**Background**

Many farms, market stalls and homes still lose mains power for days or never had it. Their owners want a light that runs all night on ordinary kerosene, can be carried outdoors in bad weather and can be kept going with parts from a village shop. We want to make a hurricane oil lantern for them, 200,000 a year.

**Goals**

- Light of at least 5 cd.
- At least 14 hours at full flame on one filling.
- It keeps burning in rain and in wind of 10 m/s.
- One hand opens it for a match while the glass stays in the lantern. The push needed is at most 15 N.
- The owner cleans or changes the glass, and replaces the wick, without tools.

**Constraints**

- Empty mass: at most 0.6 kg.
- With its carrying handle folded down, it fits a carton 180 × 160 × 350 mm high inside.
- It stands on a 15 degree slope without tipping, full or empty.
- Carried or hung full, it takes 20 N at the handle, which allows for a jolt.
- It takes the replacement glass already on sale: 137 mm high, 94 mm across the belly, 67 mm at the foot, 53 mm at the neck and 2 mm thick, weighing about 1.5 N.
- It takes flat cotton wick from the roll, sold 13, 16 and 22 mm wide and 2 mm thick.
- Factory cost: at most 4 euros.

We are a housewares maker with a tool room, turning and milling, plastic moulding, wire forming, power presses, metal spinning, welding, soldering and brazing, can seaming, and plating and enamelling lines. Die casters, tube mills, glassworks, rubber converters, spring makers and weavers supply us.

**Design reasoning**

**What wind, fuel and wick ask for**

Wind of 10 m/s presses with 0.5 × 1.2 × 10² = 60 Pa. The hot gas above the flame, about 0.2 m high, pulls with only about 1 Pa. A gust that reaches the inlet but not the outlet therefore blows the flame out, so both must feel the same wind.

I estimate 6 cd and 26 ml an hour for a 16 mm wick. In proportion, 13 mm gives 4.9 cd and falls short. A 22 mm wick burns 36 ml an hour and needs 500 ml for 14 hours. The 16 mm wick needs 364 ml, so I take it.

**Fresh air from the head, down the frame**

An open burner with air holes below the glass is cheapest, but its inlet and outlet lie 200 mm apart in the wind. Side tubes can bring air down from the head. If they collect spent gas as well, the flame gets less oxygen and gives less light, which pushes me to the 22 mm wick and its larger tank.

I take fresh air only. It enters a collar just below the chimney's outlet, through 36 holes of 3 mm and 30 of 2.5 mm. It sinks down two side tubes into a chamber between the tank's dome and an inner roof, and rises through the burner. Burning 21 g of kerosene an hour takes about 73 ml of air a second. Each tube has a bore of 13.4 mm, or 141 mm², so the air moves at about 0.26 m/s. Two perforated burner plates calm it. The globe plate admits some extra air from outside.

The tubes are also the frame. The carton leaves (180 − 94)/2 = 43 mm beside the glass for guards, lift and tube; the tubes end up 158 mm over their seams. Bought tube of 14 × 0.3 mm would need a close mandrel for its 22 mm elbows, and separate ears for the handle. Two pressed halves, one folded over the other, include both.

**A tank that carries the lantern**

The foot is 140 mm across and the wall above it 112 mm. Up to the filler neck's lower edge, the tank holds about 175 ml in the straight wall (π × 55.4² × 18 mm) and 255 ml in the foot: 430 ml.

The shell is 0.6 mm steel because the tubes stand on its dome; at 0.3 mm the dome would have an eighth of the bending stiffness. Most other sheet is 0.3 mm, to save mass. The bottom is double-seamed to the foot and soldered.

The filler's lip spills at 59.3 mm above the table. The burner's breathing hole is at 59.8 mm, so on level ground overfilling runs outside before it reaches the burner, as drawn. The tolerances of neck, roof and burner are still to be added up against that 0.5 mm.

**Opening for a match with one hand**

Swinging the glass out for every lighting takes one hand for the chimney and one for the glass, which leaves none for the match. Instead, a wire crank lifts globe plate, cone and glass together, and the glass pushes up a sprung chimney. The lever latches at 36 degrees.

A rigid crank would lift 19 mm; I estimate 15 mm after flexing and play. The cone's rim then stands a few millimetres above the wick tube's mouth.

The chimney spring is 2 mm stainless wire at 0.35 N/mm. It is compressed from 68 to 39.7 mm, which gives 10 N. At the lever's stop it gives at most 17 N. With about 2 N of glass and chimney, the handle needs 19 × 30/55, or about 10 N.

The crank is 2.5 mm spring wire, because its lever must spring 2.25 mm aside to pass the catch.

**Cleaning and wicks without tools**

Fingers under the rain cap's rim, which stands out 8.5 mm, raise the cold chimney 21 mm. The glass neck stands only 7 mm inside it, so the plate can swing back with the wick wound down, and the glass pulls out of two springy guard wires.

The burner drops two wings through the deck, twists 25 degrees and settles two keys 0.6 mm into notches. The chimney spring presses on it through glass and cone and keeps it there. Lifting and twisting frees it. Three star wheels on the knob's shaft feed the wick about 25 mm a turn, and also wind it right out.

**Steel, and the presses to shape it**

There is roughly 0.45 kg of sheet in the lantern. In brass, at about 7 euros a kilogram, that would take over 3 of the 4 euros. I use DC01 steel and protect it with tin, black paint, or nickel on the hot burner pieces and flue.

Spinning the tank at two minutes each would take 6,700 hours a year, so it is drawn in three stages. Collar, chimney and burner are drawn too. Their walls open toward the mouth, and most holes are pierced afterwards. The flue is rolled and seam-welded. Small strip pieces come from dies and a multi-slide. Guards, crank and handle are arcs and straights for the wire former.

Glass and wick are bought. The filler gasket is nitrile, which stands kerosene.

**Frame first, moving pieces after paint**

1. Seam the tubes, roll in the eyelets, and solder the catch plate to the right tube.
2. Join tank shell, tubes and collar. Clinch the tube tabs while tank and collar are open below, then solder.
3. Seam in the guide sleeve. Solder in roof, neck and liner, then close the bottom.
4. Leak-test, paint, print the warning on the tank, and thread in the crank.
5. Push the chimney and its spring up through the collar. Tab on the crown, then curl on the rain cap.
6. Build the burner and twist it in.
7. Fit the globe plate with its guards and cone, then the glass, the handle and the filler cap.

**Against the brief**

- **Light, 5 cd:** to be tested; estimate 6 cd.
- **14 hours:** to be tested; 430/26 = 16.5 hours at the estimated rate. A wick that only just touched the tank's floor when wound down would end 18 mm above it at full flame and reach about 200 ml, or 8 hours. It is therefore cut 150 mm long: 104 mm from the flame to the floor, and 46 mm that lie folded there.
- **Wind and rain:** to be tested, above all gusts through the globe plate's holes.
- **Match access with one hand:** to be tested under load, since it depends on the crank's flexing.
- **15 N push:** to be tested; about 10 N, and some 4 N more at the catch, where the lever presses sideways with 520 × 1.53/25 = 32 N on a ramp of 12%, with friction taken as 0.15. That leaves little room, so if the sample exceeds 15 N the catch's tooth must become shallower.
- **Glass and wick without tools:** to be tested. One hand must pull the rain cap's rim up with 0.35 × (68 − 39.7 + 21) = 17 N, while the other holds the frame down and swings the plate.
- **0.6 kg:** missed. The pieces add up to an estimated 0.68 kg. The double seam and the full burner cost mass, and I keep them for tightness and tool-free service. The sheet must instead become at least 0.08/0.45 = 18% thinner on average, which only just reaches 0.6 kg; the gauges are to be worked out against the dome's stiffness, and a sample weighed.
- **Carton:** met, at 158 × 140 × 306 mm with the handle down, in 180 × 160 × 350 mm.
- **15 degree slope:** met. The centre of mass would have to be 69/tan 15° = 257 mm up to tip it, which is inside the collar.
- **20 N at the handle:** the 2.5 mm spring-wire bail sees 10 N × 61.5 mm / 1.53 mm³ = 400 MPa, and about a third more, or 530 MPa, inside the tight bend it hangs by. It stands that, as spring wire yields only at about 1,000 MPa. Ears and tube tabs are to be tested in the thinner sheet.
- **Standard glass and wick:** met, with 1.2 mm a side round the glass foot and a bore of 16.5 × 2.2 mm for the 16 × 2 mm wick.
- **4 euros:** not costed; material, bought pieces and work are to be added up before release.

Some weak spots remain. The lantern leaks when it lies on its side. That can feed a fire, and a seal in the burner's socket would not stop it, because the wick's tube is itself open to the fuel. As on other wick lanterns, the tank carries a warning, printed in white on its straight wall: keep upright; after a fall, put out the flame and, once cold, empty tank and air chamber through the burner's opening. How it burns lying down is to be tested, air chamber included, and whether a warning is enough stays open until then. Hung full by its top, it loads the spring with about 9.4 N against 10 N, so a jerk can free the glass. The rain cap therefore has no ring to hang it by, but a hand can still lift it by the cap's rim; it must be carried by the bail, and the printed warning has to say so too. A perfectly rigid crank would leave the chimney only about 0.5 mm of travel. The lever's stress at the catch, estimated at 520 MPa, needs a test. The air chamber has no drain, because a hole there would let in the wind.

The model that follows still has the thick sheet, which holds up its release. It draws the wick without the tail that folds on the floor, and the tank without its print.

design.py (build123d, millimetres) builds the pieces and their assembly, and ends with product, the parts list, where each made piece names the folder of its shop programs. Its other words: bodies: what moves as one, the first standing still; joins: how the copies of a body hold; joints: a tree, each at 0 in the pose drawn; after: joints that move first; holds_by: the pair that keeps a setting, or hand, or load; stops: copies that meet at the end of a range; loops: pins that close a linkage; couples: gears, screws, belts and cables; followers: pushed along until they touch; springs: their two ends; order: each copy with the way it comes from, and how far; show: about six seconds of the product at work; comes_out: pulls right out; slack: loose by nature, but captive; along: threaded on before the wire is fixed; bends: pressed aside as the other moves; yearly: how many are made in a year; spec: the ratings, loads, sizes and flows of such a product; lead: screwed in along its way; aside: pushed off its place meanwhile.

FILE: design.py
"""Cold-blast hurricane lantern: pressed steel frame, flat-wick burner, and a globe that a wire crank raises."""
from functools import cache
from math import asin, copysign, degrees, pi, radians, sin, sqrt, tan

from build123d import *

# Rows are (radius, height, corner radius) along one face of a pressing, from its middle to its rim.

# Stock and fits
sheet = 0.3
strip = 0.6
solder_gap = 0.08
play = 0.1  # a side, round a wire
slip = 0.25  # a side, between drawn pieces
grip = 0.02  # a side, where a seam is rolled tight

# Tank
tank_t = 0.6  # the dome carries the tubes
foot_r, tank_r = 70, 56
shoulder_z = 44.5
deck_r, deck_z = 26, 62.5
dome_r, dome_z = 53, 48
dome_rows = [(deck_r, deck_z, 2), (dome_r, dome_z, 2), (53.5, 45.5, 1)]

# Recessed bottom and its double seam: two hooks lie in each other, five layers rolled flat
floor_z = 4
seam_h, hook_l = 3.4, 2.3
heel_r = foot_r - tank_t - 2 * sheet
chuck_r = heel_r - tank_t - sheet + grip
sole_r, hook_r = (foot_r - chuck_r) / 2, (foot_r - heel_r) / 2
tank_rows = [(0, deck_z), *dome_rows, (tank_r, shoulder_z, 2), (tank_r, 25, 2), (60.5, 22, 4), (62, 17, 2), (66, 14.5, 5), (heel_r, 6, 10),
             (heel_r, sheet + tank_t, sheet / 2), (heel_r + sheet, sheet + tank_t, sheet / 2), (heel_r + sheet, sheet + hook_l)]
bottom_rows = [(0, floor_z), (58, floor_z, 3), (62, 5.5, 3), (chuck_r, 5.5, 1.2), (chuck_r, 0, sole_r),
               (foot_r, 0, sole_r), (foot_r, seam_h, hook_r), (heel_r, seam_h, hook_r), (heel_r, seam_h - hook_l)]

# Roof between fuel and air chamber; the burner's socket stands higher than the filler's lip
roof_r = tank_r - tank_t - solder_gap
socket_r, socket_z = 12, 61.5
roof_rows = [(socket_r, socket_z), (13.5, socket_z, 1.2), (14.5, 55.5, 1.2), (roof_r, shoulder_z - tank_t, 1.7), (roof_r, 40.5)]

# Filler
filler_place = Pos(0, -40.3, 55) * Rot(15, 0, 0)
neck_r, neck_h = 12.5, 7
cap_r, cap_h = 16, 2.6
thread_r, thread_depth, thread_pitch, thread_play = 9.5, 0.8, 3, 0.25  # round rolled thread
neck_thread_l, plug_l = 6, 7.5
gasket_r, gasket_hole_r, gasket_t, gasket_squeeze = 12, 9.25, 1.5, 0.2  # stretched over the plug's thread
cap_z = neck_h + gasket_t - gasket_squeeze
knurl_count, knurl_r, knurl_depth = 36, 0.6, 0.4  # pressed through the rims of top and plug, which it keys together
neck_rows = [(thread_r + thread_depth, neck_h - sheet), (neck_r, neck_h - sheet, 0.6), (neck_r, -9)]  # the tank is full at its lower edge
liner_rows = [(thread_r - thread_depth, neck_h), (neck_r, neck_h)]  # a threaded shell of one wall, which hangs in the neck
plug_rows = [(thread_r - 2 * thread_depth, sheet), (cap_r - 2 * sheet, sheet, 0.6), (cap_r - 2 * sheet, cap_h - 1.5)]
cap_rows = [(0, cap_h), (6, cap_h, 30), (12.5, cap_h - 1.4, 1), (14, cap_h - sheet, 1), (cap_r, cap_h - sheet, 1.2), (cap_r, -sheet, 1.2), (14, -sheet)]

# Head collar
collar_z, collar_h = 234.5, 42
collar_r, collar_top_r, collar_step = 35.5, 33, 19.5
flue_r = 24
skirt_r = 28
brim_r, hem_r = 42.5, 40
guide_play, sleeve_t = 0.4, 0.5
curl_r = sheet + sleeve_t / 2
vent_d = 2.5
collar_rows = [(flue_r + guide_play, collar_h), (28, collar_h, 2), (collar_top_r, 34, 3), (collar_top_r, collar_step, 0.6), (collar_r, collar_step, 1.5),
               (collar_r, 2, 1.5), (hem_r, sleeve_t + sheet, 2), (brim_r, sleeve_t + sheet, curl_r), (brim_r, -sheet, curl_r), (hem_r, -sheet)]

# Guide sleeve, seamed into the collar's brim; fresh air rises through its holes
sleeve_r, sleeve_h, intake_d = collar_r - sheet - slip, 3.8, 3
sleeve_rows = [(skirt_r + guide_play, sleeve_h), (sleeve_r, sleeve_h, 1.5), (sleeve_r, sleeve_t, 1), (brim_r - curl_r + play, sleeve_t)]

# Side tubes: x outward, y up, the seam in z = 0
tube_r = 7
tube_w = 19.6  # over the seams
elbow_r = 22
arm_angle, arm_l = 15, 55
knee, top_corner = Vector(70.5, 64.5), Vector(54.5, 253.5)
arm_way = Vector(1, 0).rotate(Axis.Z, arm_angle)
tube_way = (top_corner - knee).normalized()
tube_corners = [knee - arm_way * arm_l, knee, top_corner, Vector(skirt_r, top_corner.Y)]
arm_place = Plane((knee.X, 0, knee.Y), x_dir=(0, 1, 0), z_dir=(-arm_way.X, 0, -arm_way.Y)).location
tube_entry, stub_l = 2, 6  # through the dome, and from the bead through the collar
end_tab_w, end_tab_at, end_tab_l, end_tab_reach = 3.4, 3.9, 2.5, 10  # four tabs at each end are clinched inside
rib_r, rib_at = 1.6, 6.4
bead_r, bead_ring_r, bead_x = 1.5, 7.2, collar_r + 1.6
ear_r, ear_at = 7.5, Vector(61.5, 252.3)
eye_r, eyelet_r = 2.5, 4.5
ear_hole_r = eye_r + 2 * sheet
seam_edge, seam_lip, seam_r = tube_w / 2, tube_r + 0.4, sheet + grip
plain_rows = [(sheet - seam_edge, sheet), (seam_edge - sheet, sheet)]
fold_rows = [(-seam_lip, -2 * sheet), (-seam_edge, -2 * sheet, seam_r), (-seam_edge, sheet, seam_r),
             (seam_edge, sheet, seam_r), (seam_edge, -2 * sheet, seam_r), (seam_lip, -2 * sheet)]
eyelet_rows = [(eyelet_r, -2 * sheet), (eye_r, -2 * sheet, 2 * sheet), (eye_r, 2 * sheet, 2 * sheet), (eyelet_r, 2 * sheet)]

# Chimney
skirt_z = 215
skirt_h = 32  # it stays in its guide with the globe out
skirt_flare = 2.2  # at 45 degrees: it finds the globe's neck and sits on its shoulder
skirt_hole_d = 3
throat_r, seat_z, seat_h = 20, 21.5, 6  # the spring's seat inside the skirt
seat_r = skirt_r - sheet - solder_gap
crown_z, crown_r, crown_h = 282.5, 26.5, 15
window_l, window_h, window_z = 14, 7.5, 6.5
rain_r, rain_h = 35, 8.5
rain_t = 0.5  # the hand pulls on its rim
flue_z, rain_z = skirt_z + seat_z, crown_z + crown_h
flue_h = crown_z - flue_z
chimney_travel = collar_z + sleeve_h - sleeve_t - (skirt_z + skirt_flare - guide_play)  # until the flare meets the guide sleeve
tab_count, tab_angle, tab_reach = 4, 12, 1.7  # clinched outward, next to the wall
tab_start = 180 / tab_count
tab_slot = (1, 6)
seat_rows = [(throat_r, 0), (seat_r, 0, 1), (seat_r, -seat_h)]
skirt_rows = [(skirt_r - 0.7, skirt_h), (skirt_r, skirt_h, 0.6), (skirt_r, skirt_flare, 1), (skirt_r + skirt_flare, 0)]
crown_rows = [(throat_r, -crown_h), (crown_r, -crown_h, 0.8), (crown_r, 0, 1.2), (rain_r - rain_t, 0, 0.9), (rain_r - rain_t, 1.5)]
rain_rows = [(0, rain_h), (24, rain_h, 3), (28.5, 4, 2), (rain_r, 2.5, 1.2), (rain_r, -rain_t, 1.2), (32.5, -rain_t)]
tab_rows = [(flue_r, 1), (flue_r, -sheet, sheet), (flue_r + tab_reach, -sheet)]

# Chimney spring: its 10 N keep the globe shut in when the filled lantern is lifted by its rain cap
spring_wire, spring_d, spring_coils, spring_free = 2, 53, 3, 68
spring_fitted = collar_z + collar_h - sheet - flue_z

# Burner, from the deck up; x runs along the wick shaft
burner_turn = -30
burner_place = Pos(0, 0, deck_z) * Rot(0, 0, burner_turn)
burner_r, burner_step, burner_bead_r = 22.5, 6.8, 23.2
gallery_r, gallery_h = 20, 22.2
air_d, base_air_d = 2.5, 4
breather_d, breather_y = 1, 7
shank_r, shank_z = socket_r - play, -3
base_r = burner_r - sheet + grip
base_rows = [(0, shank_z), (shank_r, shank_z, 0.9), (shank_r, sheet, 0.6), (base_r, sheet, 0.9), (base_r, burner_step - sheet)]
body_rows = [(0, gallery_h), (gallery_r, gallery_h, 1.5), (gallery_r, burner_step, 0.6), (burner_bead_r, burner_step, 0.6), (burner_bead_r, 5.7, 0.6),
             (burner_r, 5, 0.6), (burner_r, 0, 0.6), (gallery_r, 0)]  # its edge is rolled under the base, stands on the deck and shuts the air chamber

# Burner lock: two wings twist under the deck until two keys drop into it, where the chimney spring keeps them; lift and twist to free it
deck_hole_r, lock_turn = 17, -25
lug_root, wing_knee, key_knee, lug_r = 13.2, 16, 18.5, 19.2
wing_w, key_w, key_drop = 6, 4, tank_t
lock_lift = key_drop + play
wing_drop = tank_t + lock_lift + sheet
wing_rows, key_rows = ([(lug_root, sheet), (lug_root + 0.5, sheet, 0.6), (r, -drop, 0.9), (lug_r, -drop)] for r, drop in ((wing_knee, wing_drop), (key_knee, key_drop)))

# Wick feed; the tube takes the standard 5/8 inch flat wick, which gives about 6 cd on 26 ml an hour
wick_w, wick_t = 16, 2
wick_top, wick_point = 108, 7
wick_down = 18  # wound down so far, it is 3 inside its tube and goes out
wick_l = wick_top - wick_down - floor_z - sheet  # drawn without its tail: the rest of its 150 folds on the tank's floor
wick_tube_z, wick_tube_l = shank_z + sheet, 33
wick_way = (wick_w + 2 * slip, wick_t + 2 * play)
wick_tube_w, wick_tube_t = (size + 2 * sheet for size in wick_way)
wick_tube_slot = (wick_tube_w + 2 * play, wick_tube_t + 2 * play)
wick_tab_w = 8  # the tube stands on the shank's floor, and its tabs are clinched under it
wick_tab_rows = [(wick_tube_t / 2, 1), (wick_tube_t / 2, -sheet, sheet / 2), (4, -sheet)]
wheel_r, wheel_root_r, wheel_teeth, wheel_bite = 5, 3.7, 12, 1
wheel_xs = (-4.5, 0, 4.5)
wheel_slot, wheel_slot_z = (13, 1.2), 8.2  # the wheels run in these and hold the shaft endwise
shaft_d, shaft_z, shaft_l = 2, 3, 63
knob_r, knob_wrap = 7, 310
shaft_y = wheel_bite - wheel_r - wick_t / 2
shaft_tail = 24
stake, keyway = (3, 3.2, 1), (2.8, 1)  # the soft wire is pinched beside each wheel and swells into its keyways

# Cone: it rises with the globe plate, which a bead locks on its flange, and so bares the wick; its rim finds the burner
cone_r, cone_h, cone_bead_r = 14, 15.5, 15.5
cone_slot = (21, 6)
cone_rows = [(0, cone_h), (12.5, cone_h, 9), (cone_r, 1.3, sheet), (cone_bead_r, 1.3, 0.5), (cone_bead_r, sheet, 0.5),
             (cone_r, sheet, sheet / 2), (cone_r, 0, sheet / 2), (19.6, 0, 0.9), (21.1, -1.5)]

# Globe, plate and guards; the glass has 1.2 of room a side at foot and neck
plate_z = deck_z + gallery_h + sheet
plate_r, plate_h = 39, 4
plate_rows = [(cone_r + sheet, sheet), (34.7, sheet, 0.6), (34.7, plate_h, 1), (plate_r, plate_h, 1), (plate_r, 1.5)]
globe_wall, globe_h, globe_top_r = 2, 137, 26.5  # its neck stands inside the chimney
globe_foot_r, globe_shoulder_r = 33.5, 32.5
flare_apex = skirt_z + skirt_flare + skirt_r - sheet * sqrt(2) - (plate_z + sheet)
globe_rows = [(globe_top_r, globe_h), (globe_top_r, flare_apex - globe_top_r, 1.5), (globe_shoulder_r, flare_apex - globe_shoulder_r, 7),
              (43.5, 78, 200), (48, 24.5, 26), (globe_foot_r, 11.5, 3), (globe_foot_r, 0)]
guard_d = 1.6
guard_foot, guard_run, guard_bends = (-33.5, 15.5), 10, (30, 2)
guard_top, guard_flank, guard_low = (46.5, 0, 72), (33, 32, 62.5), (-23, 38, 20.5)  # the flanks press on the glass above its belly
guard_cross_r, guard_cross_z = 48, 39.5  # of the inner wire

# Lift crank: the pin lies behind the burner, the lever leans forward
crank_d, crank_bend = 2.5, 3.75
pivot_y, pivot_z = -3.5, 95.5
pin_y, pin_z = 25, plate_z - crank_d / 2
pin_l, crank_knee_x, crank_knee_y = 28, 32, 3
heel_l, tilt_angle = 12, 84  # the wire drops at each end of the pin, and the swung-back plate rests against it
crank_step_x = -55
crank_end_x = -66  # inside the left tube
pivot_hole_d, pivot_hole_lean = 3.5, 24
crank_shoulder = 1.05  # the bend lies so far in the catch's bearing and takes the end thrust
lever_x, lever_l, lever_lean = 52, 59, 38
handle_l, handle_gap = 13.5, 3
latch_angle, stop_angle = 36, 39

# Hinge sleeve
hinge_l, hinge_tab_w, hinge_tab_l = 20, 8, 3.5
hinge_r = crank_d / 2 + 2 * play
hinge_slot = (hinge_tab_w + 4 * play, 2 * strip + 2 * play)
hinge_out, hinge_top, hinge_low = hinge_r + strip, crank_d / 2 + sheet, crank_d / 2 - 2 * hinge_r - strip
hinge_rows = [(hinge_r + hinge_tab_l, hinge_top), (hinge_out, hinge_top, strip / 2), (hinge_out, hinge_low, hinge_out),
              (-hinge_out, hinge_low, hinge_out), (-hinge_out, hinge_top, strip / 2), (-hinge_r - hinge_tab_l, hinge_top)]

# Catch plate: a toothed strip that stands on four legs
catch_t, catch_x, catch_y = 1.2, 47, -27
catch_z, strip_z, gate_z, catch_top = 83, 90, 130, 137
ramp_z, ramp_w, tooth_w, stop_w = 125, 3.5, 6, 9
tooth_hook = 0.2  # the load draws the lever under the tooth

# Its web, and the plan of its legs: two go to the tube's front rib, two to its seam
catch_bend, catch_land = 2 * catch_t, 3
web_y, web_z, low_leg_z, top_leg_z = -18, 112, 93, 126
rib_y, seam_y = -rib_at - rib_r - solder_gap - catch_t, 2 * sheet + catch_t
bearing_r, prong_r = 1.5, seam_y - catch_bend - pivot_y
front_leg_rows = [(catch_x, web_y), (catch_x, catch_y, catch_bend), (catch_x + stop_w, catch_y, catch_bend), (63, rib_y, catch_t), (71, rib_y)]
top_leg_rows = [(catch_x, web_y), (catch_x, web_y + catch_bend, catch_bend), (53.5, -sheet, catch_bend), (57, -sheet)]
low_leg_rows = [(catch_x, pivot_y), (catch_x, seam_y, catch_bend), (61, seam_y)]

# Bail
bail_d, bail_loop_r, bail_leg = 2.5, 5.5, 71
bail_wrap = 305
bail_notch_r, bail_notch_angle = 4, 45
bail_lean = 20
bail_z = ear_at.Y - eye_r + bail_d / 2 + bail_loop_r + solder_gap


def ring_of(count, r, z, tilt=0, start=0):
    """Places for holes, evenly round z, their axes leaning outward by tilt."""
    return [Rot(0, 0, start + 360 * k / count) * Pos(r, 0, z) * Rot(0, tilt, 0) for k in range(count)]


sides = ring_of(2, 0, 0)
collar_vents = ring_of(30, 30.5, 38, 58)
collar_mouth = Pos(0, top_corner.Y - collar_z - stub_l / 2 * tan(radians(arm_angle)))
skirt_holes = ring_of(14, skirt_r, 14, 90)
windows = ring_of(6, crown_r, window_z - crown_h, 90)
tab_slots = ring_of(tab_count, flue_r - sheet / 2, 0, start=tab_start)
plate_holes = ring_of(15, 21.5, 0, start=90)[1:] + ring_of(15, 28.5, 0, start=90)[1:] + ring_of(15, 25, 0, start=102)[1:-1]
intakes = ring_of(36, 31, sleeve_h)
gallery_holes = ring_of(20, 12, gallery_h) + [side * hole for side in sides for hole in ring_of(14, 8.3, gallery_h)[1:7]]
base_holes = [hole for k, hole in enumerate(ring_of(16, 15.2, sheet)) if k % 4]
lugs = [(place, *size) for place, size in zip(ring_of(4, 0, 0), 2 * [(wing_w, wing_rows), (key_w, key_rows)])]
tube_stub = Pos(bead_x, top_corner.Y) * Rot(0, 0, arm_angle)  # parallel to the lower arm, so that both ends go in at once
hinge_slots = [Pos(0, pin_y + way * (hinge_r + strip)) for way in (-1, 1)]
guard_holes = [side * Pos(guard_foot[0], way * guard_foot[1], plate_h) for side in sides for way in (-1, 1)]


def rounded(corners, radii):
    """Straights through the corners, joined by arcs."""
    corners = [Vector(corner) for corner in corners]
    edges, at = [], corners[0]
    for before, corner, after, r in zip(corners, corners[1:], corners[2:], radii):
        u, v = (corner - before).normalized(), (after - corner).normalized()
        reach = r * tan(radians(u.get_angle(v)) / 2)
        if (corner - u * reach - at).length > 1e-6:
            edges.append(Edge.make_line(at, corner - u * reach))
        at = corner + v * reach
        edges.append(Edge.make_tangent_arc(corner - u * reach, u, at))
    return Wire(edges + [Edge.make_line(at, corners[-1])])


def contour(rows, inset=0):
    """The line through rows, moved to its right by inset."""
    points = [Vector(row[:2]) for row in rows]
    rights = [(b - a).normalized().cross(Vector(0, 0, 1)) for a, b in zip(points, points[1:])]
    turns = list(zip(rights[:1] + rights, rights + rights[-1:]))
    corners = [point + (m + n) * (inset / (1 + m.dot(n))) for point, (m, n) in zip(points, turns)]
    return rounded(corners, [row[2] + inset * copysign(1, m.cross(n).Z) for row, (m, n) in zip(rows[1:-1], turns[1:])])


def wall(rows, thickness=sheet, inset=0):
    """The section of a sheet that lies to the right of rows, or with a negative thickness to their left."""
    face, back = contour(rows, inset), contour(rows, inset + thickness)
    return Face(Wire([*face.edges(), Edge.make_line(face @ 1, back @ 1), *back.edges(), Edge.make_line(back @ 0, face @ 0)]))


def shell(rows, thickness=sheet, angle=360, inset=0):
    """A thin round wall about z."""
    with BuildPart() as part:
        with BuildSketch(Plane.XZ):
            add(wall(rows, thickness, inset))
        revolve(revolution_arc=angle)
    return part.part


def wire_form(path, d):
    with BuildPart() as part:
        with BuildSketch(Plane(path @ 0, z_dir=path % 0)):
            Circle(d / 2)
        sweep(path=path)
    return part.part


def threaded(rows, bore_r, z, length, floor=False):
    """A flange, and under it a wall with the filler's round thread: an off-centre ring, twisted once a pitch."""
    top, end = (Rot(0, 0, 360 * at / thread_pitch) * Pos(thread_depth / 2, 0, at) for at in (z, z - length))
    ring = Face(Wire.make_circle(bore_r + sheet), [Wire.make_circle(bore_r)])
    with BuildPart() as part:
        add(shell(rows))
        with BuildSketch(top):
            Circle(bore_r)
        extrude(amount=sheet, mode=Mode.SUBTRACT)
        add(Solid.extrude_linear_with_rotation(end * ring, (0, 0, z - length), (0, 0, length), 360 * length / thread_pitch))
        if floor:
            with BuildSketch(end):
                Circle(bore_r + sheet)
            extrude(amount=-sheet)
    return part.part


def tube_x(z):
    """The centre of a side tube at height z."""
    return knee.X + (z - knee.Y) * tube_way.X / tube_way.Y


def dome_holes():
    """The plan of the openings for the tubes with their ribs, the filler neck, and the burner with its wings and keys."""
    dome = shell([(0, deck_z), *dome_rows], tank_t)
    tubes = [(side * arm_place * Pos(way * rib_at, 0), rib_r if way else tube_r) for side in sides for way in (-1, 0, 1)]
    with BuildSketch() as holes:
        for place, r in [*tubes, (filler_place, neck_r)]:
            centre, *rim = ([Vector(hit.X, hit.Y) for hit, _ in dome.find_intersection_points((place * at).z_axis)]
                            for at in [Pos(), *ring_of(24, r + solder_gap, 0)])
            near = min(centre, key=lambda hit: (hit - place.position).length)
            with BuildLine():
                Spline([sorted(hits, key=lambda hit: (hit - near).length)[1] for hits in rim], periodic=True)
            make_face()
        Circle(deck_hole_r)
        RectangleRounded(2 * (lug_r + 2 * slip), wing_w + 4 * slip, strip, rotation=burner_turn + lock_turn)
        RectangleRounded(key_w + 2 * slip, 2 * (lug_r + 2 * slip), strip, rotation=burner_turn)
    return holes.sketch


def make_tank_shell(rows=tank_rows):
    with BuildPart() as tank:
        add(shell(rows, tank_t))
        extrude(dome_holes(), amount=deck_z, dir=(0, 0, 1), mode=Mode.SUBTRACT)
    return tank.part


def make_tank_bottom():
    return shell(bottom_rows, -sheet)


def make_tank_roof():
    with BuildPart() as roof:
        add(shell(roof_rows))
        with Locations(filler_place):
            Cylinder(neck_r + solder_gap, 20, mode=Mode.SUBTRACT)
    return roof.part


def make_filler_neck():
    return shell(neck_rows)


def make_neck_liner():
    return threaded(liner_rows, thread_r, neck_h - sheet, neck_thread_l)


def knurled(part, rim, r):
    """Dents of radius r round a rim of the cap; the sheet gives way into the room behind it."""
    dents = ring_of(knurl_count, cap_r + knurl_r - knurl_depth, 0, start=180 / knurl_count)
    with BuildPart() as cap:
        add(rim)
        with BuildSketch(), Locations(dents):
            Circle(r + sheet)
        extrude(amount=cap_h, both=True, mode=Mode.INTERSECT)
        add(part)
        with Locations(dents):
            Hole(r)
    return cap.part


def make_cap_plug():
    plug = threaded(plug_rows, thread_r - thread_play - sheet, 0, plug_l, floor=True)
    return knurled(plug, shell([plug_rows[-1], plug_rows[-2][:2]], strip), knurl_r + sheet)


def make_cap_top():
    return knurled(shell(cap_rows), shell(cap_rows[-4:], 3 * sheet), knurl_r)


def make_gasket():
    with BuildPart() as gasket:
        with BuildSketch():
            Circle(gasket_r)
            Circle(gasket_hole_r, mode=Mode.SUBTRACT)
        extrude(amount=gasket_t)
    return gasket.part


def along_tube(section):
    """A section (x toward the lantern's middle, y off the seam) swept along a side tube, up to its bead."""
    path = rounded(tube_corners, [elbow_r] * 2)
    with BuildPart() as part:
        with BuildSketch(Plane(path @ 0, x_dir=arm_way.rotate(Axis.Z, 90), z_dir=arm_way)):
            add(section)
        sweep(path=path)
        with Locations(tube_stub.position):
            Box(tube_w, 2 * tube_w, tube_w, align=(Align.MAX, Align.CENTER, Align.CENTER), mode=Mode.SUBTRACT)
    return part.part


@cache
def tube_body(inset):
    """A whole side tube as a solid, with its ribs, the bead that meets the collar, and the stub that enters it."""
    with BuildSketch() as section:
        Circle(tube_r - inset)
        with GridLocations(1, 2 * rib_at, 1, 2):
            Circle(rib_r - inset)
    with BuildPart() as stub:
        with Locations(tube_stub):
            Cylinder(tube_r - inset, 4 * stub_l, rotation=(0, 90, 90))
        split(bisect_by=Plane.YZ.offset(bead_x), keep=Keep.BOTTOM)
    with BuildPart() as body:
        add(along_tube(section.sketch))
        with Locations(tube_stub.position):
            Torus(bead_ring_r, bead_r - inset, rotation=(0, 90, 0))
        add(stub.part)
    return body.part

def tube_outline(longer=0):
    """What the trim leaves of a tube half: the seams end at dome and bead, the tube runs on through dome and collar."""
    dome = Pos(deck_r, deck_z) * Rot(0, 0, -Vector(dome_r - deck_r, dome_z - deck_z).get_angle(Vector(1, 0)))
    with BuildSketch() as outline:
        with Locations(knee):
            Rectangle(2 * arm_l, 2 * (tube_r + grip), rotation=arm_angle)
        with Locations(Pos(-arm_way * longer) * dome * Pos(0, -tube_entry)):
            Rectangle(200, 50, align=(Align.CENTER, Align.MAX), mode=Mode.SUBTRACT)
        Polygon((deck_r, deck_z + play), (dome_r, dome_z + play), (2 * tank_r, dome_z), (2 * tank_r, rain_z),
                (bead_x, rain_z), (bead_x, collar_z), (deck_r, collar_z), align=None)
        with Locations(tube_stub):
            Rectangle(2 * (stub_l + longer), 2 * (tube_r + grip))
    return outline.sketch

def end_tabs():
    """The strips of a tube half's wall that end in tabs."""
    with BuildSketch() as strips:
        with Locations(Pos(knee) * Rot(0, 0, arm_angle), tube_stub), GridLocations(1, 2 * end_tab_at, 1, 2):
            Rectangle(arm_l, end_tab_w, align=(Align.MAX, Align.CENTER))
    return strips.sketch


def tabbed_outline():
    return tube_outline() + (tube_outline(end_tab_l) & end_tabs())


def behind_walls(gap, thickness):
    """A layer inside dome and collar, where the clinched tabs lie."""
    step_z = collar_z + collar_step
    walls = [(dome_rows[:2], tank_t), ([(collar_top_r, rain_z), (collar_top_r, step_z)], sheet), ([(collar_r, step_z), (collar_r, collar_z)], sheet)]
    with BuildPart() as layer:
        for rows, t in walls:
            add(shell(rows, thickness, inset=t + gap), rotation=(-90, 0, 0))
        extrude(end_tabs(), amount=end_tab_reach, dir=(0, 0, 1), mode=Mode.INTERSECT)
    return layer.part


def tube_half(flange, clinched=True):
    """Half a side tube on +z, with the flange of that section, the bail's ear and two tabs at each end."""
    with BuildPart() as half:
        add(tube_body(0))
        split(bisect_by=Plane.XY)
        add(along_tube(wall(flange)))
        with Locations(ear_at):
            Cylinder(ear_r + 0.5, 1, align=(Align.CENTER, Align.CENTER, Align.MAX), mode=Mode.SUBTRACT)
            Cylinder(ear_r, sheet, align=(Align.CENTER, Align.CENTER, Align.MIN))
            Hole(ear_hole_r)
        extrude(tube_outline() if clinched else tabbed_outline(), amount=tube_w, both=True, mode=Mode.INTERSECT)
        if clinched:
            add(behind_walls(0, sheet))
            add(behind_walls(sheet, stub_l), mode=Mode.SUBTRACT)
        add(tube_body(sheet), mode=Mode.SUBTRACT)
    return half.part


def make_folded_tube_half():
    return tube_half(fold_rows)


@cache
def make_plain_tube_half(clinched=True):
    return tube_half(plain_rows, clinched).mirror(Plane.XY)


def pivot_hole():
    """Where the crank enters the left tube; the hole leans toward the square of the wall."""
    return Pos(tube_x(pivot_z) - sqrt((tube_r - sheet) ** 2 - pivot_y ** 2), pivot_z, pivot_y) * Rot(0, 90 - pivot_hole_lean, 0)


def make_pivot_tube_half(clinched=True):
    with BuildPart() as half:
        add(make_plain_tube_half(clinched))
        with Locations(pivot_hole()):
            Cylinder(pivot_hole_d / 2, 2, mode=Mode.SUBTRACT)
    return half.part


def make_eyelet():
    return shell(eyelet_rows)


def make_collar(rows=collar_rows):
    with BuildPart() as collar:
        add(shell(rows))
        with Locations(Plane.YZ * collar_mouth):
            Hole(tube_r + solder_gap)
        with Locations(collar_vents):
            Cylinder(vent_d / 2, 2, mode=Mode.SUBTRACT)
    return collar.part


def make_guide_sleeve():
    with BuildPart() as sleeve:
        add(shell(sleeve_rows, sleeve_t))
        with Locations(intakes):
            Hole(intake_d / 2)
    return sleeve.part


def make_chimney_skirt():
    with BuildPart() as skirt:
        add(shell(skirt_rows))
        with Locations(skirt_holes):
            Cylinder(skirt_hole_d / 2, 2, mode=Mode.SUBTRACT)
    return skirt.part


def make_spring_seat():
    with BuildPart() as seat:
        add(shell(seat_rows))
        with Locations(tab_slots):
            Box(*tab_slot, 2, mode=Mode.SUBTRACT)
    return seat.part


def make_flue(tab=tab_rows):
    with BuildPart() as flue:
        with PolarLocations(0, tab_count, tab_start - tab_angle / 2):
            add(shell(tab, angle=tab_angle))
        mirror(about=Plane.XY.offset(flue_h / 2))
        add(shell([(flue_r, flue_h), (flue_r, 0)]))
    return flue.part


def make_crown():
    with BuildPart() as crown:
        add(shell(crown_rows, -sheet))
        with BuildSketch(*windows):
            SlotOverall(window_l, window_h, rotation=90)
        extrude(amount=3, both=True, mode=Mode.SUBTRACT)
        with BuildSketch():
            with Locations(tab_slots):
                Rectangle(*tab_slot)
        extrude(amount=-crown_h, mode=Mode.SUBTRACT)
    return crown.part


def make_rain_cap():
    return shell(rain_rows, rain_t)


def make_chimney_spring():
    return shell([(spring_d / 2, spring_fitted), (spring_d / 2, 0)], spring_wire)


def shaft_notch(way):
    """Half the wick shaft's bearing, open upward (1) in the burner's base and downward (-1) in its body."""
    with BuildSketch() as notch:
        with Locations((shaft_y, shaft_z + way * burner_step / 2)):
            SlotCenterToCenter(burner_step, shaft_d + 2 * play, rotation=90)
    return notch.sketch


def make_burner_body(rows=body_rows):
    with BuildPart() as body:
        add(shell(rows))
        with Locations(gallery_holes):
            Hole(air_d / 2)
        with BuildSketch():
            SlotOverall(*wick_tube_slot)
        extrude(amount=gallery_h, mode=Mode.SUBTRACT)
        with BuildSketch(Plane.YZ):
            add(shaft_notch(-1))
        extrude(amount=deck_r, both=True, mode=Mode.SUBTRACT)
    return body.part


def base_openings():
    """For the wick and its tube's tabs, and round the wings and keys."""
    with BuildSketch() as openings:
        SlotOverall(*wick_way)
        Rectangle(wick_tab_w + 2 * play, wick_tube_slot[1])
        for place, width, rows in lugs:
            with Locations(place * Pos(lug_root, 0)):
                Rectangle(contour(rows).length + sheet, width + 2 * sheet, align=(Align.MIN, Align.CENTER))
    return openings.sketch


def make_burner_base(lugs=lugs):
    with BuildPart() as base:
        add(shell(base_rows, -sheet))
        with Locations(base_holes):
            Hole(base_air_d / 2)
        with Locations((0, breather_y)):
            Hole(breather_d / 2)
        extrude(base_openings(), amount=burner_step, both=True, mode=Mode.SUBTRACT)
        for place, width, rows in lugs:
            with BuildSketch(place * Plane.XZ.location):
                add(wall(rows, -sheet))
            extrude(amount=width / 2, both=True)
        with BuildSketch(Plane.YZ):
            add(shaft_notch(1))
        extrude(amount=deck_r, both=True, mode=Mode.SUBTRACT)
    return base.part


def make_wick_tube(tab=wick_tab_rows):
    with BuildPart() as tube:
        with BuildSketch(Plane.YZ):
            add(wall(tab))
            mirror(about=Plane.YZ)
        extrude(amount=wick_tab_w / 2, both=True)
        with BuildSketch():
            SlotOverall(wick_tube_w, wick_tube_t)
            SlotOverall(*wick_way, mode=Mode.SUBTRACT)
        extrude(amount=wick_tube_l)
        Box(play, wick_w, 3 * wick_tube_l, align=(Align.CENTER, Align.MIN, Align.CENTER), mode=Mode.SUBTRACT)  # seam
        with BuildSketch(Plane.XZ):
            with Locations([(x, wheel_slot_z) for x in wheel_xs]):
                SlotOverall(*wheel_slot, rotation=90)
        extrude(amount=wick_t, mode=Mode.SUBTRACT)
    return tube.part


def shaft_path():
    bend = 1.25 * shaft_d
    with BuildLine() as knob:
        spoke = Line((0, -bend), (0, -sqrt(knob_r * (knob_r - 2 * bend))))
        corner = JernArc(spoke @ 1, spoke % 1, bend, 90 + degrees(asin(bend / (knob_r - bend))))
        JernArc(corner @ 1, corner % 1, knob_r, knob_wrap)
    with BuildLine() as path:
        shank = Line((-shaft_tail, 0), (shaft_l - bend, 0))
        TangentArc(shank @ 1, (shaft_l, 0, -bend), tangent=shank % 1)
        add(Plane.YZ.offset(shaft_l) * knob.wire())
    return path.wire()


def wheel_bore():
    with BuildSketch() as bore:
        Circle((shaft_d + play) / 2)
        SlotOverall(*keyway)
    return bore.sketch


def make_wick_shaft():
    with BuildPart() as shaft:
        add(wire_form(shaft_path(), shaft_d))
        with Locations([(x, 0) for x in wheel_xs]):
            Box(stake[0], 2 * shaft_d, 2 * shaft_d, mode=Mode.SUBTRACT)
            Box(*stake)
            Box(strip, 2 * shaft_d, 2 * shaft_d, mode=Mode.SUBTRACT)
        with BuildSketch(*[Plane.YZ.offset(x) for x in wheel_xs]):
            add(wheel_bore())
        extrude(amount=strip / 2, both=True)
    return shaft.part


def make_star_wheel():
    points = [Vector(wheel_root_r if k % 2 else wheel_r + strip / 2, 0).rotate(Axis.Z, 180 * k / wheel_teeth) for k in range(2 * wheel_teeth)]
    with BuildPart() as wheel:
        with BuildSketch() as star:
            Polygon(points, align=None)
            fillet(star.vertices(), strip / 2)
            add(wheel_bore(), mode=Mode.SUBTRACT)
        extrude(amount=strip)
    return wheel.part


def make_wick():
    with BuildPart() as wick:
        with BuildSketch():
            SlotOverall(wick_w, wick_t)
        extrude(amount=-wick_l)
        with BuildSketch(Plane.XZ):  # trimmed to a point
            Polygon((1, 0), (wick_w / 2 + 1, -wick_point - 1), (wick_w, 0), align=None)
            mirror(about=Plane.YZ)
        extrude(amount=wick_t, both=True, mode=Mode.SUBTRACT)
    return wick.part


def make_burner_cone(rows=cone_rows):
    with BuildPart() as cone:
        add(shell(rows))
        with BuildSketch():
            SlotOverall(*cone_slot, rotation=burner_turn)
        extrude(amount=2 * cone_h, mode=Mode.SUBTRACT)
    return cone.part


def make_globe_plate():
    with BuildPart() as plate:
        add(shell(plate_rows))
        with Locations(plate_holes):
            Hole(air_d / 2)
        with Locations(guard_holes):
            Hole(guard_d / 2 + solder_gap)
        with Locations(hinge_slots):
            Box(*hinge_slot, 2, mode=Mode.SUBTRACT)
    return plate.part


def make_hinge_sleeve(rows=hinge_rows):
    with BuildPart() as sleeve:
        with BuildSketch(Plane.YZ):
            add(wall(rows, strip))
        extrude(amount=hinge_l / 2, both=True)
        with Locations((0, 0, crank_d / 2)), GridLocations(hinge_l + hinge_tab_w, 1, 2, 1):  # shoulders under the plate
            Box(hinge_l, hinge_l, 5, align=(Align.CENTER, Align.CENTER, Align.MIN), mode=Mode.SUBTRACT)
    return sleeve.part


def make_globe():
    return shell(globe_rows, globe_wall)


def guard_half(cross_r):
    points = [guard_top, guard_flank, (0, cross_r, guard_cross_z), guard_low]
    foot = Vector(*guard_foot, plate_h + guard_d / 2)
    with BuildLine() as half:
        heading = Vector(0, 1)
        for start, end in zip(points, points[1:]):
            heading = TangentArc(start, end, tangent=heading) % 1
        corner = Vector(end) + heading * guard_run
        add(rounded([end, corner, foot, (*guard_foot, plate_h / 2)], guard_bends))
    return half.wire()


def guard_path():
    """Each wire passes inside the other at one crossing, and outside it at the other."""
    return Wire([*guard_half(guard_cross_r).mirror(Plane.XZ).edges(), *guard_half(guard_cross_r + guard_d + play).edges()])


def make_guard_wire():
    return wire_form(guard_path(), guard_d)


def crank_path():
    throw, drop = pin_y - pivot_y, pin_z - pivot_z
    step_x = catch_x + crank_shoulder - crank_bend
    lever = Vector(0, 0, 1).rotate(Axis.X, lever_lean)
    heel = Vector(0, heel_l, 0).rotate(Axis.X, -tilt_angle)
    pin = [Vector(way * pin_l / 2, throw, drop) for way in (-1, 1)]
    handle = [(lever_x, lever_l), (lever_x + handle_l, lever_l), (lever_x + handle_l, lever_l - 2 * crank_bend), (lever_x + handle_gap, lever_l - 2 * crank_bend)]
    corners = [(crank_end_x, 0, 0), (crank_step_x - 1, 0, 0), (crank_step_x, crank_knee_y, drop), (-crank_knee_x, crank_knee_y, drop),
               pin[0] + heel, *pin, pin[1] + heel, (crank_knee_x, crank_knee_y, drop),
               (step_x, crank_knee_y, drop), (step_x, 0, 0), (lever_x, 0, 0), *[lever * along + (x, 0, 0) for x, along in handle]]
    return rounded(corners, [crank_bend] * len(corners))


def make_lift_crank():
    return wire_form(crank_path(), crank_d)


def lever_edge(turn, y, way):
    """The height at y of the lever's upper (1) or lower (-1) side, when it is pressed down by turn."""
    lean = radians(lever_lean + turn)
    return pivot_z + (pivot_y - y) / tan(lean) + way * crank_d / 2 / sin(lean)


def catch_gate():
    """Stop, notch, tooth and ramp, as (width from the web, height)."""
    tooth_z, stop_z = lever_edge(latch_angle, catch_y, 1), lever_edge(stop_angle, catch_y + catch_t, -1)
    return [(ramp_w + 1, stop_z), (ramp_w, stop_z + 1), (ramp_w, tooth_z + tooth_hook), (tooth_w, tooth_z - tooth_hook),
            (tooth_w, tooth_z + 1), (ramp_w, ramp_z), (ramp_w, gate_z)]


def catch_web(pinched):
    """Cut away for the globe. Two prongs are pinched shut over the crank once it is in."""
    with BuildSketch() as web:
        Polygon((web_y, strip_z), (pivot_y, catch_z), (pivot_y + prong_r, catch_z), (pivot_y + prong_r, pivot_z),
                (pivot_y - prong_r - catch_land, pivot_z), (web_y, web_z), align=None)
        with Locations((pivot_y, pivot_z)):
            if pinched:
                Circle(prong_r)
            else:
                Rectangle(2 * prong_r, pi * (prong_r + bearing_r) / 4 - play, align=(Align.CENTER, Align.MIN))
            Rectangle(2 * (play if pinched else bearing_r), 2 * prong_r, align=(Align.CENTER, Align.MIN), mode=Mode.SUBTRACT)
            Circle(bearing_r, mode=Mode.SUBTRACT)
    return web.sketch


def make_catch_plate(pinched=True):
    gate = catch_gate()
    with BuildPart() as catch:
        for rows, t, z, top in ((front_leg_rows, -catch_t, strip_z, catch_top), (top_leg_rows, catch_t, top_leg_z, catch_top), (low_leg_rows, catch_t, catch_z, low_leg_z)):
            with BuildSketch(Plane.XY.offset(z)):
                add(wall(rows, t))
            extrude(amount=top - z, dir=(0, 0, 1))
        with BuildSketch(Plane.YZ.offset(catch_x)):
            add(catch_web(pinched))
        extrude(amount=catch_t)
        with BuildSketch(Plane.XZ.offset(-catch_y)):
            Polygon([(catch_x + w, z) for w, z in [*gate, (tube_w, gate_z), (tube_w, gate[0][1])]], align=None)
        extrude(amount=catch_land, both=True, mode=Mode.SUBTRACT)
        with BuildSketch(Plane.XY.offset(gate[0][1])):  # the opening between the front legs
            add(wall([(catch_x + tooth_w, catch_y), *front_leg_rows[2:]], -catch_t))
        extrude(amount=gate_z - gate[0][1], dir=(0, 0, 1), mode=Mode.SUBTRACT)
    return catch.part


def bail_path(hook_r=bail_loop_r):
    span = ear_at.X
    with BuildLine() as loop:
        CenterArc((bail_loop_r - hook_r, 0), hook_r, 0, bail_wrap * bail_loop_r / hook_r)
    with BuildLine() as bow:
        leg = Line((span, 0), (span, -bail_leg))
        short = degrees(asin(2 * bail_notch_r * sin(radians(bail_notch_angle)) / (span + bail_notch_r)))
        arc = JernArc(leg @ 1, leg % 1, span, short - 90)
        into = JernArc(arc @ 1, arc % 1, bail_notch_r, bail_notch_angle - short)
        JernArc(into @ 1, into % 1, bail_notch_r, -bail_notch_angle)  # the notch that it hangs by
    half = Wire([*(Plane.YZ.offset(span) * loop.wire()).edges(), *(Plane.XZ.offset(-bail_loop_r) * bow.wire()).edges()])
    return Wire([*half.edges(), *half.mirror(Plane.YZ).edges()])


def make_bail():
    return wire_form(bail_path(), bail_d)


upright = Rot(90, 0, 0)
cap_place = filler_place * Pos(0, 0, cap_z) * Rot(0, 0, 360 * (cap_z - thread_play) / thread_pitch)  # screwed down until the flanks bear
shaft_place = burner_place * Pos(0, shaft_y, shaft_z)

if __name__ == "__main__":
    folded_half, eyelet, star_wheel, guard_wire = make_folded_tube_half(), make_eyelet(), make_star_wheel(), make_guard_wire()
    assembly = Compound(children=[
        Location() * make_tank_shell(),  # Tank shell-1
        Location() * make_tank_bottom(),  # Tank bottom-1
        Location() * make_tank_roof(),  # Tank roof-1
        filler_place * make_filler_neck(),  # Filler neck-1
        filler_place * make_neck_liner(),  # Neck liner-1
        cap_place * make_cap_plug(),  # Cap plug-1
        cap_place * make_cap_top(),  # Cap top-1
        cap_place * Pos(0, 0, -gasket_t) * make_gasket(),  # Gasket-1
        *[side * upright * folded_half for side in sides],  # Folded tube half
        sides[0] * upright * make_plain_tube_half(),  # Plain tube half-1
        sides[1] * upright * make_pivot_tube_half(),  # Pivot tube half-1
        *[side * upright * Pos(ear_at) * eyelet for side in sides],  # Eyelet
        Pos(0, 0, collar_z) * make_collar(),  # Collar-1
        Pos(0, 0, collar_z) * make_guide_sleeve(),  # Guide sleeve-1
        Pos(0, 0, skirt_z) * make_chimney_skirt(),  # Chimney skirt-1
        Pos(0, 0, flue_z) * make_spring_seat(),  # Spring seat-1
        Pos(0, 0, flue_z) * make_flue(),  # Flue-1
        Pos(0, 0, flue_z) * make_chimney_spring(),  # Chimney spring-1
        Pos(0, 0, rain_z) * make_crown(),  # Crown-1
        Pos(0, 0, rain_z) * make_rain_cap(),  # Rain cap-1
        burner_place * make_burner_body(),  # Burner body-1
        burner_place * make_burner_base(),  # Burner base-1
        burner_place * Pos(0, 0, wick_tube_z) * make_wick_tube(),  # Wick tube-1
        shaft_place * make_wick_shaft(),  # Wick shaft-1
        *[shaft_place * Plane.YZ.offset(x - strip / 2).location * star_wheel for x in wheel_xs],  # Star wheel
        burner_place * Pos(0, 0, wick_top - deck_z) * make_wick(),  # Wick-1
        Pos(0, 0, plate_z) * make_burner_cone(),  # Burner cone-1
        Pos(0, 0, plate_z) * make_globe_plate(),  # Globe plate-1
        Pos(0, pin_y, pin_z) * make_hinge_sleeve(),  # Hinge sleeve-1
        *[side * Pos(0, 0, plate_z) * guard_wire for side in sides],  # Guard wire
        Pos(0, 0, plate_z + sheet) * make_globe(),  # Globe-1
        Pos(0, pivot_y, pivot_z) * make_lift_crank(),  # Lift crank-1
        Location() * make_catch_plate(),  # Catch plate-1
        Pos(0, 0, bail_z) * Rot(bail_lean, 0, 0) * make_bail(),  # Bail-1
    ])

steel, soft_wire, hard_wire = "steel DC01", "mild steel S235", "spring steel"
black, tinned, dark_nickel = "gloss black paint", "tin", "#3c3c3e nickel"
made = {
    "Tank shell": (steel, black), "Tank bottom": (steel, black), "Tank roof": (steel, tinned), "Filler neck": (steel, black),
    "Neck liner": (steel, tinned), "Cap plug": (steel, tinned), "Cap top": (steel, black), "Gasket": ("rubber NBR", "black rubber"),
    "Folded tube half": (steel, black), "Plain tube half": (steel, black), "Pivot tube half": (steel, black), "Eyelet": (steel, black),
    "Collar": (steel, black), "Guide sleeve": (steel, black), "Chimney skirt": (steel, black), "Spring seat": (steel, black), "Flue": (steel, "nickel"),
    "Chimney spring": ("stainless steel 304", "stainless steel"), "Crown": (steel, black), "Rain cap": (steel, black),
    "Burner body": (steel, dark_nickel), "Burner base": (steel, tinned), "Wick tube": (steel, "nickel"), "Wick shaft": (soft_wire, "zinc steel"),
    "Star wheel": (steel, tinned), "Burner cone": (steel, dark_nickel), "Globe plate": (steel, black), "Hinge sleeve": (steel, tinned),
    "Guard wire": (soft_wire, black), "Lift crank": (hard_wire, "#503c28 brass"), "Catch plate": (steel, black), "Bail": (hard_wire, black),
}
set_after_fitting = ["Tank shell", "Tank bottom", "Cap plug", "Cap top", "Folded tube half", "Plain tube half", "Pivot tube half", "Eyelet", "Collar", "Flue",
                     "Rain cap", "Burner body", "Wick tube", "Wick shaft", "Burner cone", "Hinge sleeve", "Catch plate", "Bail"]
pieces = {name: {"folder": name.lower().replace(" ", "_"), "material": material, "finish": finish, "set": name in set_after_fitting}
          for name, (material, finish) in made.items()}
pieces["Globe"] = {"bought": "glass lantern globe 94 x 137", "material": "borosilicate glass", "finish": "clear"}
pieces["Wick"] = {"bought": "flat cotton wick 16 x 2, cut 150 long from the roll", "material": "cotton fabric", "finish": "#d9d4bf fabric"}
for name in ("Guard wire", "Lift crank"):
    pieces[name]["flexible"] = True

chimney = ["Chimney skirt-1", "Spring seat-1", "Flue-1", "Crown-1", "Rain cap-1"]
halves = ["Folded tube half-1", "Folded tube half-2", "Plain tube half-1", "Pivot tube half-1"]
wheels = [f"Star wheel-{k + 1}" for k in range(len(wheel_xs))]
up, down, right = [0, 0, 1], [0, 0, -1], [1, 0, 0]
filler_way, shaft_way = filler_place.z_axis.direction, shaft_place.x_axis.direction

product = {
    "name": "Hurricane lantern",
    "yearly": 200000,
    "pieces": pieces,
    "bodies": {
        "frame": ["Tank shell-1"],
        "crank": ["Lift crank-1"],
        "carrier": ["Globe plate-1", "Burner cone-1", "Hinge sleeve-1", "Guard wire-1", "Guard wire-2", "Globe-1"],  # the globe pulls out of its guards
        "chimney": chimney,
        "bail": ["Bail-1"],
        "winder": ["Wick shaft-1", *wheels],
        "wick": ["Wick-1"],
        "cap": ["Cap plug-1", "Cap top-1", "Gasket-1"],
    },
    "joins": [
        # Soft solder on tinned sheet, which melts above the paint's stoving heat; at the bottom and the tubes it seals what seam and tabs carry
        ["Tank roof-1", "Tank shell-1", "solder"], ["Tank bottom-1", "Tank shell-1", "solder"],
        *[["Filler neck-1", other, "solder"] for other in ("Tank shell-1", "Tank roof-1", "Neck liner-1")],
        *[[half, end, how] for half in halves for end in ("Tank shell-1", "Collar-1") for how in ("stake", "solder")],
        ["Catch plate-1", "Folded tube half-1", "solder"],
        # Brazed
        ["Guard wire-1", "Globe plate-1", "solder"], ["Guard wire-2", "Globe plate-1", "solder"],
        # Spot welds: six round the seat, on a mandrel that sets its depth
        ["Spring seat-1", "Chimney skirt-1", "weld"],
        # Rolled seams
        ["Tank bottom-1", "Tank shell-1", "crimp"], ["Collar-1", "Guide sleeve-1", "crimp"], ["Burner body-1", "Burner base-1", "crimp"],
        ["Cap top-1", "Cap plug-1", "crimp"], ["Rain cap-1", "Crown-1", "crimp"],
        ["Folded tube half-1", "Plain tube half-1", "crimp"], ["Folded tube half-2", "Pivot tube half-1", "crimp"],
        # Eyelets, clinched tabs, the cone's bead and the pinched shaft
        *[[f"Eyelet-{k}", f"Folded tube half-{k}", "stake"] for k in (1, 2)],
        ["Flue-1", "Spring seat-1", "stake"], ["Flue-1", "Crown-1", "stake"], ["Hinge sleeve-1", "Globe plate-1", "stake"],
        ["Wick tube-1", "Burner base-1", "stake"], ["Burner cone-1", "Globe plate-1", "stake"], *[["Wick shaft-1", wheel, "stake"] for wheel in wheels],
    ],
    "joints": [
        {"name": "lift", "type": "hinge", "on": "frame", "moves": "crank", "at": [0, pivot_y, pivot_z], "axis": right, "range": [0, stop_angle],
         "holds_by": ["Lift crank-1", "Catch plate-1"], "after": {"bail": 5}},  # the globe itself nudges the hanging bail aside
        {"name": "tilt", "type": "hinge", "on": "crank", "moves": "carrier", "at": [0, pin_y, pin_z], "axis": right, "range": [-tilt_angle, 0],
         "after": {"chimney": chimney_travel, "bail": 180 - bail_lean, "knob": -180}},
        # With the globe out, the chimney sinks 6 more, until the crown sits on the collar
        {"name": "chimney", "type": "slide", "on": "frame", "moves": "chimney", "at": [0, 0, flue_z], "axis": up, "range": [0, chimney_travel]},
        {"name": "bail", "type": "hinge", "on": "frame", "moves": "bail", "at": [0, 0, bail_z], "axis": right, "slack": True},
        # The knob has no stop: the whole wick winds 42 down or 108 up before it leaves the wheels
        {"name": "knob", "type": "hinge", "on": "frame", "moves": "winder", "at": shaft_place.position, "axis": shaft_way, "range": [-255, 800],
         "holds_by": [wheels[0], "Wick-1"]},
        {"name": "wick", "type": "slide", "on": "frame", "moves": "wick", "at": [0, 0, deck_z], "axis": up, "range": [-wick_down, 56], "comes_out": True},
        {"name": "filler", "type": "screw", "on": "frame", "moves": "cap", "at": filler_place.position, "axis": filler_way, "pitch": thread_pitch,
         "range": [0, 900], "comes_out": True},
    ],
    # The globe's shoulder rocks in the chimney's flare like a ball. This loop opens when a hand pulls the chimney off it, and the carrier swings back by hand
    "loops": [{"between": ["chimney", "carrier"], "type": "slot", "along": up, "at": [0, 0, skirt_z - skirt_r], "axis": right}],
    "followers": [{"joint": "chimney", "between": ["Chimney skirt-1", "Globe-1"], "toward": -1}],
    "couples": [{"follows": "wick", "drive": "knob", "between": ["Wick-1", wheels[1]], "friction": True}],
    "stops": [{"joint": "lift", "at": stop_angle, "between": ["Lift crank-1", "Catch plate-1"]},
              {"joint": "lift", "at": 0, "between": ["Burner cone-1", "Burner body-1"]},
              {"joint": "tilt", "at": -tilt_angle, "between": ["Globe plate-1", "Lift crank-1"]}],
    "bends": [["Lift crank-1", "Catch plate-1"]],
    "springs": [{"copy": "Chimney spring-1", "from": ["frame", [0, 0, flue_z + spring_fitted]], "to": ["chimney", [0, 0, flue_z]]}],
    "order": [
        {"put": ["Tank shell-1"]},
        {"group": "left tube", "steps": [
            {"put": ["Pivot tube half-1"]}, {"put": ["Folded tube half-2"], "from": [0, 1, 0], "travel": 10},
            {"put": ["Eyelet-2"], "from": [0, 1, 0], "travel": 10}]},
        {"group": "right tube", "steps": [
            {"put": ["Plain tube half-1"]}, {"put": ["Folded tube half-1"], "from": [0, -1, 0], "travel": 10},
            {"put": ["Eyelet-1"], "from": [0, -1, 0], "travel": 10}, {"put": ["Catch plate-1"], "from": [-1, 0, 0], "travel": 30}]},
        {"put": ["@left tube"], "from": [-arm_way.X, 0, arm_way.Y], "travel": 30},
        {"put": ["Collar-1"], "from": [arm_way.X, 0, -arm_way.Y], "travel": 30},
        {"put": ["@right tube"], "from": [arm_way.X, 0, arm_way.Y], "travel": 30},  # the tabs are clinched while tank and collar are open below
        {"put": ["Guide sleeve-1"], "from": down, "travel": 10},
        {"put": ["Tank roof-1"], "from": down, "travel": 65},
        {"put": ["Filler neck-1"], "from": filler_way, "travel": 20},
        {"put": ["Neck liner-1"], "from": filler_way, "travel": 10},
        {"put": ["Tank bottom-1"], "from": down, "travel": 10},  # then the frame is leak-tested and painted
        # The crank goes in aslant: handle through the gate, left end into the tube, then down between the prongs
        {"put": ["Lift crank-1"], "path": [[0, 0, 10], [8, 0, 0], [0, 60, 0]]},
        {"group": "chimney", "steps": [
            {"put": ["Chimney skirt-1"]}, {"put": ["Spring seat-1"], "from": down, "travel": 30},
            {"put": ["Flue-1"], "from": up, "travel": 20}, {"put": ["Chimney spring-1"], "from": up, "travel": 55}]},
        {"put": ["@chimney"], "from": down, "travel": 60},
        {"put": ["Crown-1"], "from": up, "travel": 10},  # the flue's tabs are clinched from above
        {"put": ["Rain cap-1"], "from": up, "travel": 10},
        {"group": "winder", "steps": [{"put": ["Wick shaft-1"]}, {"put": wheels, "from": -shaft_way, "travel": 35}]},  # staked on an open anvil
        {"group": "burner", "steps": [
            {"put": ["Burner base-1"]}, {"put": ["Wick tube-1"], "from": up, "travel": 15},
            {"put": ["@winder"], "path": [[0, 0, 4.8], shaft_place.y_axis.direction * -3, [0, 0, 30]]},
            {"put": ["Burner body-1"], "from": up, "travel": 35}, {"put": ["Wick-1"], "from": down, "travel": 65}]},
        # The burner is twisted with its keys riding on the deck, and drops only at the end
        {"put": ["@burner"], "path": [[0, 0, lock_lift], [0, 0, 80]], "lead": 360 * lock_lift / lock_turn, "at": [0, 0, 0]},
        {"group": "carrier", "steps": [
            {"put": ["Globe plate-1"]}, {"put": ["Guard wire-1"], "from": up, "travel": 10},
            {"put": ["Guard wire-2"], "path": [[0, 0, 3], [0, -6, 0], [-90, 0, 0]]},
            {"put": ["Burner cone-1"], "from": down, "travel": 20}, {"put": ["Globe-1"], "from": up, "travel": 80}]},
        {"put": ["@carrier"], "path": [[0, 0, 11], [0, 120, 0]],
         "aside": {"Wick-1": [0, 0, -16], **{name: [0, 0, chimney_travel - 2 * play] for name in chimney}}},
        {"put": ["Hinge sleeve-1"], "path": [[0, 0, -8], [0, 40, 0]]},
        {"put": ["Bail-1"], "path": [[0, 0, 14], [0, 60, 0]]},
        {"group": "cap", "steps": [
            {"put": ["Cap plug-1"]}, {"put": ["Cap top-1"], "from": filler_way, "travel": 10}, {"put": ["Gasket-1"], "from": -filler_way, "travel": 12}]},
        {"put": ["@cap"], "from": filler_way, "travel": 9, "lead": thread_pitch, "at": filler_place.position},
    ],
    "spec": {
        "size": [158, 140, 306], "grams": 600,
        "work": [{"drive": "lift", "by": "finger", "out": "chimney", "travel": 16},  # under load; a rigid crank would give 20
                 {"drive": "knob", "by": "finger", "out": "wick", "travel": 20}],
        "loads": [{"on": "Bail-1", "newtons": 20}, {"joint": "lift", "newtons": 25},
                  {"on": "Rain cap-1", "newtons": 30, "way": up, "at": [0, 0, rain_z + rain_h]}],  # the hand raises the chimney by it
        "hot": {"Wick-1": 250, "Burner cone-1": 250, "Wick tube-1": 200, "Burner body-1": 140, "Burner base-1": 90, "Flue-1": 200, "Rain cap-1": 180},  # estimates
        "flows": [{"of": "air", "in": [32, 0, top_corner.Y + 3], "out": [0, 6, plate_z + 5], "bore": 2},
                  {"of": "air", "in": [0, 0, skirt_z], "out": [0, 0, crown_z + window_z], "bore": 30},
                  {"of": "kerosene", "in": (filler_place * Pos(0, 0, -4)).position, "out": [0, -10, 12]}],
    },
    "show": [{"move": {"bail": 180 - bail_lean}, "seconds": 1}, {"move": {"lift": latch_angle}, "seconds": 1.5}, {"light": True, "seconds": 0.8},
             {"move": {"lift": 0}, "seconds": 1.5}, {"move": {"knob": -160}, "seconds": 1.2}],
}
